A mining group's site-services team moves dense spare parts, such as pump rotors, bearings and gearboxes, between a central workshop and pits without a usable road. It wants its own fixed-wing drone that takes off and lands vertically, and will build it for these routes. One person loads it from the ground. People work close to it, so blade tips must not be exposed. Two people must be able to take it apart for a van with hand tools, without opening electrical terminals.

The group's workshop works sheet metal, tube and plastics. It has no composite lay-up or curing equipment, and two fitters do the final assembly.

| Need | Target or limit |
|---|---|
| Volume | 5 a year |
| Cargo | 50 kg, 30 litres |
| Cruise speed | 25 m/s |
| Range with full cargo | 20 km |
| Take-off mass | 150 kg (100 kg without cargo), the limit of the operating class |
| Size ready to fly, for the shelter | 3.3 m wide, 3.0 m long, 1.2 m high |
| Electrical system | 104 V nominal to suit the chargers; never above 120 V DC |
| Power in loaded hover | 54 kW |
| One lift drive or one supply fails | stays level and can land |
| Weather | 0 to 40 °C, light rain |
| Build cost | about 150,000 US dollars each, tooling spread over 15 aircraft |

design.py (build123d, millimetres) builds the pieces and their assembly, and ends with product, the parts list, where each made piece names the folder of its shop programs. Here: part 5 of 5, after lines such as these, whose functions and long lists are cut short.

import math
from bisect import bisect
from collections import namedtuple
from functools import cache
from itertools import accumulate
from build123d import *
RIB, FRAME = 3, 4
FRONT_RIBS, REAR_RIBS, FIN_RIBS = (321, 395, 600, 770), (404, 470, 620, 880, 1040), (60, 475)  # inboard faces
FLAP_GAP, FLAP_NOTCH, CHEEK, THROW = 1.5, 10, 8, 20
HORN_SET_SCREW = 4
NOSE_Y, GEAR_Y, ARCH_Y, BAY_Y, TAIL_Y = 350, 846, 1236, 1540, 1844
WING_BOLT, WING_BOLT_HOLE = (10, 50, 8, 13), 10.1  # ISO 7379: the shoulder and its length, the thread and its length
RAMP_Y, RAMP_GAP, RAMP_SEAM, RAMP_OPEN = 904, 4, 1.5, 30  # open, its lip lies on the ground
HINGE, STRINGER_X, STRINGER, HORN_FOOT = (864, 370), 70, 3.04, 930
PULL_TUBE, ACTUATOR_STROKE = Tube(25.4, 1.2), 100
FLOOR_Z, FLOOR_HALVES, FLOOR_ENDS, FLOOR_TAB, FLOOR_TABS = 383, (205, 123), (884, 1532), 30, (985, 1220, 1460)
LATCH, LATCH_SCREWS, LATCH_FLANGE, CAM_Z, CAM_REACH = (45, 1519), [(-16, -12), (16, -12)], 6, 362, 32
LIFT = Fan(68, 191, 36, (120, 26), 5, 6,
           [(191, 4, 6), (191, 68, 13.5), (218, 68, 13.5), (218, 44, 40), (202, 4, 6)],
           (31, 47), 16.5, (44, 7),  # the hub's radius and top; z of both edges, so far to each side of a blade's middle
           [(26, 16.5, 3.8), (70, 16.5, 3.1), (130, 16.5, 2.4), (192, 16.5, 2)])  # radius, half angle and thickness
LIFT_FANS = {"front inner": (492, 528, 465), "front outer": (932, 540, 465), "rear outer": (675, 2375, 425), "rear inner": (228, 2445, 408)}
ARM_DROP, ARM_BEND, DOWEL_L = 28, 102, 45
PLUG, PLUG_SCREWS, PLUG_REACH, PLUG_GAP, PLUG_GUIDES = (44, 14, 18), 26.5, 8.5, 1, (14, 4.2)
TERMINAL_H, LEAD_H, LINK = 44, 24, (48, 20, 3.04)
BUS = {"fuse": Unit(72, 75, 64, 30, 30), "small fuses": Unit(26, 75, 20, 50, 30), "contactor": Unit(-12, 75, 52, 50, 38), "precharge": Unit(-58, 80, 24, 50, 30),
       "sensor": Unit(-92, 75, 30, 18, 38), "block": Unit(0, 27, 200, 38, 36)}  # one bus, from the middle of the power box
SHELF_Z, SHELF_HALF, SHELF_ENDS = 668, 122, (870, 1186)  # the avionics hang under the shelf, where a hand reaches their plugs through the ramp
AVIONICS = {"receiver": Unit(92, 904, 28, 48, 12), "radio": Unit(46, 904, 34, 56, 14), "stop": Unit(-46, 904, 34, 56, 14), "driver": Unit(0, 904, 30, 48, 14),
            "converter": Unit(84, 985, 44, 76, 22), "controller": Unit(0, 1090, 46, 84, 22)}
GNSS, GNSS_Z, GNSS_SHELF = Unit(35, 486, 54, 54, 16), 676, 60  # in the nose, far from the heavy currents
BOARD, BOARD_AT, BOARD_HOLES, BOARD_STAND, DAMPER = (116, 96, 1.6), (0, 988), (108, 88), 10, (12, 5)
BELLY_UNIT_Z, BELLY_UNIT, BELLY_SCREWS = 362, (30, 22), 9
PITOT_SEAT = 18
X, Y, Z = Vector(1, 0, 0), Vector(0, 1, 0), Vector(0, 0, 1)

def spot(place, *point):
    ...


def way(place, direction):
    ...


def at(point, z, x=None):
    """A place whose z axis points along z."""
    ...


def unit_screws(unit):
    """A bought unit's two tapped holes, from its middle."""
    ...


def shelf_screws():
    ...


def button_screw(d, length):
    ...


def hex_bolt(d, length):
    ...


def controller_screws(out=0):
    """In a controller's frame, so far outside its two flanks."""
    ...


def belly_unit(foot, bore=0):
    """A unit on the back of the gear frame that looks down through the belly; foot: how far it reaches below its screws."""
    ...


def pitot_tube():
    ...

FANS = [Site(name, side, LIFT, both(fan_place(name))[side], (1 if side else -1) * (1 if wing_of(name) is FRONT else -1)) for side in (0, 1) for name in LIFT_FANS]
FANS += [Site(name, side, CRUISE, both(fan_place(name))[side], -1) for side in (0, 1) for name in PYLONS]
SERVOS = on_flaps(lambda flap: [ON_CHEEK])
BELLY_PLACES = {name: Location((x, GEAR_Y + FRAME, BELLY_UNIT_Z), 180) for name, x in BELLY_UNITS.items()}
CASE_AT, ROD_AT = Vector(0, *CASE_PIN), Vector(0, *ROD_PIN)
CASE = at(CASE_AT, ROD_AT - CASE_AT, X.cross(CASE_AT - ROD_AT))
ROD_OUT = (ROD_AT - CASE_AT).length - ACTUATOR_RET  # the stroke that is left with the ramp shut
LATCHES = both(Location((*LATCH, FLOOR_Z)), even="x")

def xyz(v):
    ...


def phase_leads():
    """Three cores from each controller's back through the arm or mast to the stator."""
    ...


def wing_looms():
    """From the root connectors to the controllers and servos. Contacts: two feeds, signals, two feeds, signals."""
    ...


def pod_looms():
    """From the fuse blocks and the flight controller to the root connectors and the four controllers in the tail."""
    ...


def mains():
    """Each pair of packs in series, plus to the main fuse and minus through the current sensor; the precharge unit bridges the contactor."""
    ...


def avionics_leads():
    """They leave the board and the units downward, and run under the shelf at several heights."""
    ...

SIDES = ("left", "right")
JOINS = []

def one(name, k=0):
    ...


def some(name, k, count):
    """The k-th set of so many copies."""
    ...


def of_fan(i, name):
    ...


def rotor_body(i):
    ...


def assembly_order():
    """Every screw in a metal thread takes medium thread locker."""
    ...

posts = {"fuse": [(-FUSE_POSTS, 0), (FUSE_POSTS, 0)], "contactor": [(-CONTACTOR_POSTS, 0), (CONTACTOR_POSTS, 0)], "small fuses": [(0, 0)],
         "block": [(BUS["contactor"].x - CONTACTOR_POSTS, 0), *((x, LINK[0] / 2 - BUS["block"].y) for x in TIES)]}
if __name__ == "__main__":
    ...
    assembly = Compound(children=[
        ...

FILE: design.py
        *[Location((x, y, SHELF_Z + RIB)) * button_screw(3, 8) for x, y in shelf_screws()],  # Shelf screw
        BELLY_PLACES["range finder"] * belly_unit(39, 9),  # Range finder-1
        BELLY_PLACES["arming socket"] * belly_unit(46),  # Arming plug-1
        BELLY_PLACES["charge socket"] * belly_unit(40),  # Charge socket-1
        BELLY_PLACES["master switch"] * belly_unit(38),  # Master switch-1
        BELLY_PLACES["airspeed sensor"] * belly_unit(PITOT_SEAT + 14, 6),  # Airspeed sensor-1
        BELLY_PLACES["airspeed sensor"] * Location((0, -BELLY_UNIT[1] / 2, -PITOT_SEAT)) * pitot_tube(),  # Pitot tube-1
        *[p * at((x, FRAME, 0), Y) * hex_bolt(3, 10) for p in BELLY_PLACES.values() for x in (-BELLY_SCREWS, BELLY_SCREWS)],  # Sensor screw
    ])

    def made(names, material, finish):
        return {name: {"folder": name.lower().replace(" ", "_"), "material": material, "finish": finish} for name in names}

    def pair(*names):
        return [f"{name} {side}" for name in names for side in SIDES]

    def bought(name, grams, finish="black plastic", material=None, threads=()):
        entry = {"bought": name, "grams": grams, "finish": finish} | ({"material": material} if material else {})
        return entry | ({"threads": list(threads)} if threads else {})

    def tapped(d, start, end):
        return {"male": False, "d": d, "pitch": {3: 0.5, 4: 0.7, 6: 1, 8: 1.25}[d], "from": list(start), "to": list(end)}

    def case_threads(unit, d, tops=()):
        return [tapped(d, (*s, 0), (*s, 8)) for s in unit_screws(unit)] + [tapped(6, (*p, TERMINAL_H), (*p, TERMINAL_H - 12)) for p in tops]

    def joint_of(site):
        return f"{SIDES[site.side]} {site.name}{' lift' if site.fan is LIFT else ''} fan"

    white, blue, alloy, laminate = "white paint", "#1b1f6e paint", "aluminium 6061-T6", "phenolic laminate"
    esc_threads = [tapped(3, xyz(p.position), xyz(spot(p, 0, 0, -8))) for p in controller_screws()]
    plug_threads = [tapped(3, (x, 0, PLUG_REACH + RIB), (x, 0, PLUG_REACH + RIB + 6)) for x in (-PLUG_SCREWS, PLUG_SCREWS)]
    belly_threads = [tapped(3, (x, 0, 0), (x, -8, 0)) for x in (-BELLY_SCREWS, BELLY_SCREWS)]
    lift_kit, cruise_kit = "outrunner motor kit 84 x 36, 104 V, 11 N m and 16 N m peak, 8400 rpm", "outrunner motor kit 84 x 16, 104 V, 4.6 N m and 5 N m peak, 7000 rpm"
    elevon_unit, rudder_unit = "brushless servo 20 mm, 12 V, 6 N m, steel gears 280:1, CAN", "brushless servo 15 mm, 12 V, 3 N m, steel gears 240:1, CAN"
    latch_unit, actuator_unit = "quarter-turn latch with detent, flush slotted spindle, 600 N", "electric linear actuator 12 V, 2000 N, 4.5 mm/s, stroke 100"
    flaps = {f"{SIDES[k % 2]} {'elevon' if k < 2 else 'rudder'}": k for k in range(4)}
    flap_copies = ["Elevon left-1", "Elevon right-1", "Rudder-1", "Rudder-2"]
    servo_of = lambda k, part="": one(f"{'Elevon' if k < 2 else 'Rudder'} servo{part}", k % 2)
    latches = [f"{side} latch" for side in SIDES]
    spin = lambda turns, cruise: {joint_of(s): 360 * (turns if s.fan is LIFT else cruise) for s in FANS}
    product = {
        "name": "ePlane e50 tandem-wing electric VTOL cargo drone",
        "yearly": 5,
        "pieces": {
            **made(pair("Front shell", "Rear shell", "Front upper skin", "Front lower skin", "Rear upper skin", "Rear lower skin")
                   + ["Front pan", "Rear pan", "Ramp skin"], "PC", white),
            **made(["Front strap", "Rear strap"], "PC", "grey plastic"),
            **made(["Winglet skin A", "Winglet skin B"], "PC", blue),
            **made(["Lift duct", "Cruise duct"], "PA6", "white plastic"),
            **made(["Lift rotor CCW", "Lift rotor CW", "Cruise rotor"], "PA6-GF30", "white plastic"),
            **made(pair("Wing tip") + ["Winglet cap", "Rudder"], "PA12", blue),
            **made(pair("Elbow front", "Elbow rear", "Elevon", "Inner pylon", "Outer pylon", "Stub cover")
                   + ["Lift spinner", "Cruise spinner", "Motor pod", "Cruise vane"], "PA12", white),
            **made(pair("Elevon cove", "Inner bracket", "Cover frame") + ["Rudder cove", "Outer bracket", "Power box", "Cargo stop"], "PA12", "grey plastic"),
            **made([f"{name} frame" for name in ("Nose", "Gear", "Arch", "Bay", "Tail")] + [f"{name} cheek" for name in ("Gear", "Arch", "Bay")]
                   + ["Front stub rib", "Rear stub rib", "Cargo floor", "Avionics shelf", "Compass shelf", "Power lid"]
                   + [f"{name} rib {k + 1}" for name, ribs in (("Front", FRONT_RIBS), ("Rear", REAR_RIBS), ("Winglet", FIN_RIBS)) for k in range(len(ribs))],
                   laminate, "black plastic"),
            **made(["Web", "Longeron", "Top boom", "Gear strut", "Ramp stop", "Hanger", "Wing collar", "Gear collar", "Front cross tube", "Rear cross tube",
                    *pair("Rear spar"), "Drag spar", "Anchor tube", "Crank tube",
                    "Winglet post", "Peg", "Hinge block", "Hinge pad", "Arm fitting", "Tail fitting", "Motor base", "Motor bell", "Hub ring"], alloy, "aluminium"),
            **made([f"{name.capitalize()} arm" for name in LIFT_FANS] + ["Mast", "Lift vane", "Front leg", "Rear leg", "Foot", "Leg block"], alloy, white),
            **made(["Motor shaft", "Front spar", "Spar doubler", "Front socket", "Rear socket", "Gear tube", "Stringer", "Clevis link", "Drive horn", "Pivot horn"],
                   "aluminium 7075-T6", "aluminium"),
            **made(["Pack tray"], "aluminium 5052-H32", "aluminium"),
            **made(["Saddle", *pair("Duct cove")], "aluminium 5052-H32", white),
            **made(["Bus link"], "copper", "copper"),
            **made(["Safety board"], "FR4", "green plastic"),
            **{name: {"bought": standard} for standard, names in {
                "BEARING 6002": ["Bearing outer ring", "Bearing inner ring"], "ISO7040 M10": ["Shaft nut"], "ISO7040 M5": ["Pylon nut"], "CLINCH M5": ["Clinch nut"],
                "INSERT M6x8": ["Spinner insert"], "ISO4026 M6x8": ["Arm lock screw"], f"ISO2338 6x{DOWEL_L}": ["Spar dowel"], "ISO2338 5x16": ["Hinge pin"],
                "ISO4026 M6x6": ["Fitting clamp screw"], f"ISO4026 M3x{HORN_SET_SCREW}": ["Horn set screw"], "ISO2338 8x25": ["Ramp pin"], "ISO2338 6x28": ["Clevis pin"],
                "TAPPING 2.9x9.5": ["Servo screw", "Lid screw", "Cover screw"], "ISO4017 M3x10": ["Sensor screw"], "ISO7380 M5x20": ["Hinge screw"],
                "ISO7380 M3x6": ["Board screw", "Controller screw"], "ISO7380 M3x8": ["Pod screw", "Connector screw", "Shelf screw", "Compass screw"],
                "ISO7380 M3x10": ["Battery screw"], "ISO7380 M6x8": ["Fitting lock screw"],
                "ISO7380 M3x12": ["Horn screw"], "ISO7380 M4x8": ["Unit screw"], "ISO7380 M4x10": ["Hanger screw", "Latch screw"],
                "ISO7380 M5x12": ["Pack screw"], "ISO7380 M5x35": ["Pylon bolt"], "ISO7380 M5x16": ["Rotor screw"], "ISO7380 M6x12": ["Terminal screw"],
                "ISO7380 M6x25": ["Leg screw"], "ISO4032 M3": ["Anchor nut"]}.items() for name in names},
            "Wing bolt": bought("shoulder screw 10 x 50, M8, ISO 7379, 12.9", 45, "blackened steel", "alloy steel 42CrMo4",
                                [tapped(WING_BOLT[2], (0, 0, -3.1), (0, 0, -WING_BOLT[3])) | {"male": True}]),
            "Ramp actuator": bought(actuator_unit, 450, "aluminium", "aluminium and zinc"), "Ramp actuator motor": bought(actuator_unit, 273, "black paint", "steel"),
            "Ramp actuator rod": bought(actuator_unit, 277, "chrome", "stainless steel"),
            "Ramp bush": bought("plastic collar bush, bore 8 E10, outside 10, 5.5 long, collar 15", 0.4, material="POM"),
            "Wave spring": bought("wave spring washer for a 32 mm bearing, 80 N at 1.5 mm", 0.8, "blackened steel", "spring steel") | {"flexible": True},
            "Rotor sleeve": bought("aluminium round spacer M5 x 4, plain, outside 8", 0.3, "aluminium", alloy),
            "Key": bought("parallel key DIN6885 A 4 x 4 x 16, steel C45", 1.9, "bright steel", "steel C45"),
            "Shim": bought("shim ring DIN988 15 x 21 x 1", 1.3, "bright steel", "spring steel"),
            "Board spacer": bought("aluminium round spacer M3 x 10, threaded, outside 6", 0.6, "aluminium", alloy, [tapped(3, (0, 0, 0), (0, 0, BOARD_STAND))]),
            "Lift stator": bought(lift_kit + ", stator", 780, "copper"),
            "Lift magnet ring": bought(lift_kit + ", rotor", 235, "bright steel"),
            "Cruise stator": bought(cruise_kit + ", stator", 400, "copper"),
            "Cruise magnet ring": bought(cruise_kit + ", rotor", 106, "bright steel"),
            "Lift controller": bought("potted motor controller 120 V 200 A, CAN", 300, white, threads=esc_threads),
            "Cruise controller": bought("potted motor controller 120 V 40 A, CAN", 150, white, threads=esc_threads),
            "Controller plug": bought("keyed three-way plug with clip-in crimp contacts, 100 A and 200 A peak", 10),
            "Elevon servo": bought(elevon_unit, 75), "Elevon servo output": bought(elevon_unit, 5, "bright steel"),
            "Rudder servo": bought(rudder_unit, 42), "Rudder servo output": bought(rudder_unit, 5, "bright steel"),
            "Latch housing": bought(latch_unit, 28, "aluminium", threads=[tapped(4, (*s, 0), (*s, -LATCH_FLANGE)) for s in LATCH_SCREWS]),
            "Latch cam": bought(latch_unit, 24, "aluminium"),
            "Root connector": bought("blind-mate socket, 4 x 150 A and 8 signal contacts, its insert floating by 1 mm", 44, threads=plug_threads),
            "Root plug": bought("blind-mate plug with guide pins, 4 x 150 A and 8 signal contacts", 44, threads=plug_threads),
            "Battery pack": bought("lithium-ion pack 14S9P of 21700 cells, 51.8 V 45 Ah, 400 A and 600 A peak, with balancer, thermistors and CAN", 10000, "#27408b plastic"),
            "Pack plug": bought("touch-proof latching angle plug 350 A, for 50 mm2", 38, "orange plastic"),
            "Cable lug": bought("tubular cable lug 50 mm2, M6, tinned", 19, "bright steel", "copper"),
            "Main fuse": bought("fuse 400 A 125 V DC in holder", 90, threads=case_threads(BUS["fuse"], 4, posts["fuse"])),
            "Small fuse block": bought("stud fuse block, 25 A, 5 A and 3 A, 125 V DC, 20 kA", 45, threads=case_threads(BUS["small fuses"], 4, posts["small fuses"])),
            "Tie fuse": bought("bolt-down fuse 300 A 125 V DC", 40),
            "Contactor": bought("sealed DC contactor 350 A and 600 A peak, coil 12 V 3 W", 330, threads=case_threads(BUS["contactor"], 4, posts["contactor"])),
            "Precharge unit": bought("precharge relay with resistor 47 ohm 50 W", 45, "aluminium", threads=case_threads(BUS["precharge"], 4)),
            "Current sensor": bought("Hall current sensor 700 A, CAN", 25, "blue plastic", threads=case_threads(BUS["sensor"], 4)),
            "Branch fuse block": bought("fuse block with return bar, 4 x 125 A and 2 x 40 A, 125 V DC", 280, threads=case_threads(BUS["block"], 4, posts["block"])),
            "Flight controller": bought("flight controller with three inertial sensors, 12 V 5 W", 80, "orange paint"),
            "Satellite receiver": bought("GNSS receiver with compass, CAN", 40, threads=case_threads(GNSS, 3)),
            "Radio receiver": bought("radio receiver 868 MHz", 15, threads=case_threads(AVIONICS["receiver"], 3)),
            "Telemetry radio": bought("telemetry radio 2.4 GHz 1 W", 30, "aluminium", threads=case_threads(AVIONICS["radio"], 3)),
            "Stop receiver": bought("remote stop receiver with two floating, normally closed contacts", 40, "yellow plastic", threads=case_threads(AVIONICS["stop"], 3)),
            "Ramp driver": bought("reversing motor driver 12 V 5 A with current limit, CAN", 25, threads=case_threads(AVIONICS["driver"], 3)),
            "Antenna": bought("self-adhesive dipole antenna", 4),
            "Backup battery": bought("backup battery 12 V 2.6 Ah with its own charger, protection and thermistor", 205),
            "Converter": bought("isolated converter 120 V to 12 V 150 W, with output blocking for parallel running and an inhibit input", 110, "aluminium",
                                threads=case_threads(AVIONICS["converter"], 3)),
            "Grommet": bought("rubber grommet for a 16 mm hole, bore 14", 0.2, "black rubber", "rubber EPDM"),
            "Lead bush": bought("rubber bush 14 x 16 x 2", 0.1, "black rubber", "rubber EPDM"),
            "Short grommet": bought("oval rubber grommet for a slot 62 x 20", 2, "black rubber", "rubber EPDM"),
            "Long grommet": bought("oval rubber grommet for a slot 104 x 20", 3, "black rubber", "rubber EPDM"),
            "Damper": bought("self-adhesive damping pad 12 x 12 x 5", 0.3, "black rubber", "foam"),
            "Range finder": bought("laser range finder 100 m, CAN", 25, threads=belly_threads),
            "Arming plug": bought("two-pole arming socket with latching plug, 12 V 5 A", 22, "red plastic", threads=belly_threads),
            "Charge socket": bought("touch-proof charging socket, 4 x 23 A, with cap", 25, "orange plastic", threads=belly_threads),
            "Master switch": bought("recessed three-pole locking switch, 12 V 5 A", 20, threads=belly_threads),
            "Airspeed sensor": bought("airspeed sensor, CAN", 18, threads=belly_threads),
            "Pitot tube": bought("pitot-static tube 6 mm, push-in", 9, "aluminium", alloy),
        },

        "bodies": {"airframe": ["Web-1"],
                   **{joint_of(site) + " rotor": rotor_body(i) for i, site in enumerate(FANS)},
                   **{name + " surface": [flap_copies[k], servo_of(k, " output"), one("Drive horn", k), one("Pivot horn", k), one("Horn set screw", k),
                                          *some("Horn screw", k, 2)]
                      for name, k in flaps.items()},
                   "cargo ramp": ["Cargo floor-1", "Ramp skin-1", *some("Stringer", 0, 2), *some("Latch housing", 0, 2), *some("Latch screw", 0, 4),
                                  *some("Ramp bush", 0, 2), *some("Cargo stop", 0, 2), "Crank tube-1", *some("Clevis link", 1, 2), "Clevis pin-2"],
                   "actuator case": ["Ramp actuator-1", "Ramp actuator motor-1"], "actuator rod": ["Ramp actuator rod-1"],
                   **{name + " cam": [one("Latch cam", k)] for k, name in enumerate(latches)}},
        "joints": [*({"name": joint_of(s), "type": "hinge", "on": "airframe", "moves": joint_of(s) + " rotor",
                      "at": xyz(s.place.position), "axis": xyz(way(s.place, Z) * s.hand)}
                     for s in FANS),
                   *({"name": name, "type": "hinge", "on": "airframe", "moves": name + " surface", "at": xyz(SERVOS[k].position), "axis": xyz(way(SERVOS[k], Z)),
                      "range": [-THROW, THROW]} for name, k in flaps.items()),
                   {"name": "ramp", "type": "hinge", "on": "airframe", "moves": "cargo ramp", "at": [0, *HINGE], "axis": [-1, 0, 0], "range": [0, RAMP_OPEN],
                    "after": dict.fromkeys(latches, 90)},
                   {"name": "actuator swing", "type": "hinge", "on": "airframe", "moves": "actuator case", "at": xyz(CASE_AT), "axis": [-1, 0, 0], "range": [-2, 3]},
                   {"name": "actuator stroke", "type": "slide", "on": "actuator case", "moves": "actuator rod", "at": xyz(ROD_AT), "axis": xyz(way(CASE, Z)),
                    "range": [round(end - ROD_OUT, 1) for end in (0, ACTUATOR_STROKE)]},
                   *({"name": name, "type": "hinge", "on": "cargo ramp", "moves": name + " cam", "at": xyz(LATCHES[k].position), "axis": [0, 0, 1 - 2 * k],
                      "range": [0, 90], "holds_by": [one("Latch housing", k), one("Latch cam", k)]} for k, name in enumerate(latches))],
        "loops": [{"between": ["actuator rod", "cargo ramp"], "at": xyz(ROD_AT), "axis": [1, 0, 0]}],
        "stops": [{"joint": "ramp", "at": 0, "between": ["Cargo floor-1", "Ramp stop-1"]}, {"joint": "ramp", "at": RAMP_OPEN, "between": ["Stringer-1", "Gear frame-1"]}],
        # The mass is centred between the lift fans, behind the wings' neutral point: at the cruise of 25 m/s the wings carry up to a third of the weight,
        # and the lift fans run on, carry the rest and hold the pitch. It lands at 0.7 m/s at most.
        # A cruise fan gives 45 N at 25 m/s, 5800 rpm and 3.5 N m; the four overcome 145 N of drag.
        "drives": [*({"joint": joint_of(s), "by": [of_fan(i, "stator"), of_fan(i, "magnet ring")],
                      **({"rated": 11, "peak": 16, "speed": 8400 * 6} if s.fan is LIFT else {"rated": 4.6, "peak": 5, "speed": 7000 * 6})} for i, s in enumerate(FANS)),
                   *({"joint": name, "by": [servo_of(k), servo_of(k, " output")], "rated": 4 if k < 2 else 2, "peak": 6 if k < 2 else 3, "speed": 150}
                     for name, k in flaps.items()),
                   {"joint": "ramp", "by": ["Ramp actuator-1", "Ramp actuator rod-1"], "rated": 345, "peak": 370, "speed": 1.4, "brake": True}],
        "tools": [{"on": "Cargo floor-1", "at": [0, ARCH_Y, FLOOR_Z + FRAME], "payload_kg": 50}],
        # Rails: two buses of 104 V, each from two packs in series through its fuse, contactor and fuse block: 280 A in hover, with the packs sagged to 96 V.
        # A tie fuse joins the blocks, so one bus lands the aircraft if the other opens (560 A), and a short on one parts them. The side packs feed the outer fans,
        # the rear packs the inner ones: 70 A in hover and 175 A at most to each lift controller, 30 A to each cruise controller, three phases to each motor.
        # Behind each main fuse a small fuse block guards the thin leads: 25 A from the charge socket, 5 A to the converter, 3 A to the precharge unit.
        # 12 V from either converter is fused on the safety board for the left servos, the right servos and the ramp. The backup battery also feeds the flight
        # controller, with receivers, radio and sensors, and both contactor coils. Each coil has its own channel, with its own pole of the arming plug and its own
        # contact of the stop receiver. The master switch inhibits the converters and opens the backup; pulling the packs' plugs makes all dead.
        # Each cable to the avionics, servos and coils is a multicore with its own return, and is drawn as one core
        "cables": [*phase_leads(), *wing_looms(), *pod_looms(), *mains(), *avionics_leads()],
        "balances": True,
        "order": assembly_order(),
        "joins": JOINS,
        "show": [{"move": dict.fromkeys(latches, 90), "seconds": 0.3}, {"move": {"ramp": RAMP_OPEN}, "seconds": 0.7}, {"move": {"ramp": 0}, "seconds": 0.7},
                 {"move": dict.fromkeys(latches, 0), "seconds": 0.3}, {"move": spin(2, 0), "seconds": 1.4, "steady": True},
                 {"move": spin(3.2, 1.2) | dict.fromkeys(flaps, THROW), "seconds": 0.8, "steady": True},
                 {"move": spin(4.6, 3.6) | dict.fromkeys(flaps, -THROW), "seconds": 1.2, "steady": True},
                 {"move": spin(5, 5) | dict.fromkeys(flaps, 0), "seconds": 0.7, "steady": True}],
        "carries": [{"on": ["Cargo floor-1"], "newtons": 490}],
        "spec": {"grams": 100000, "size": [3000, None, None], "volts": 104, "watts": 54000},
    }
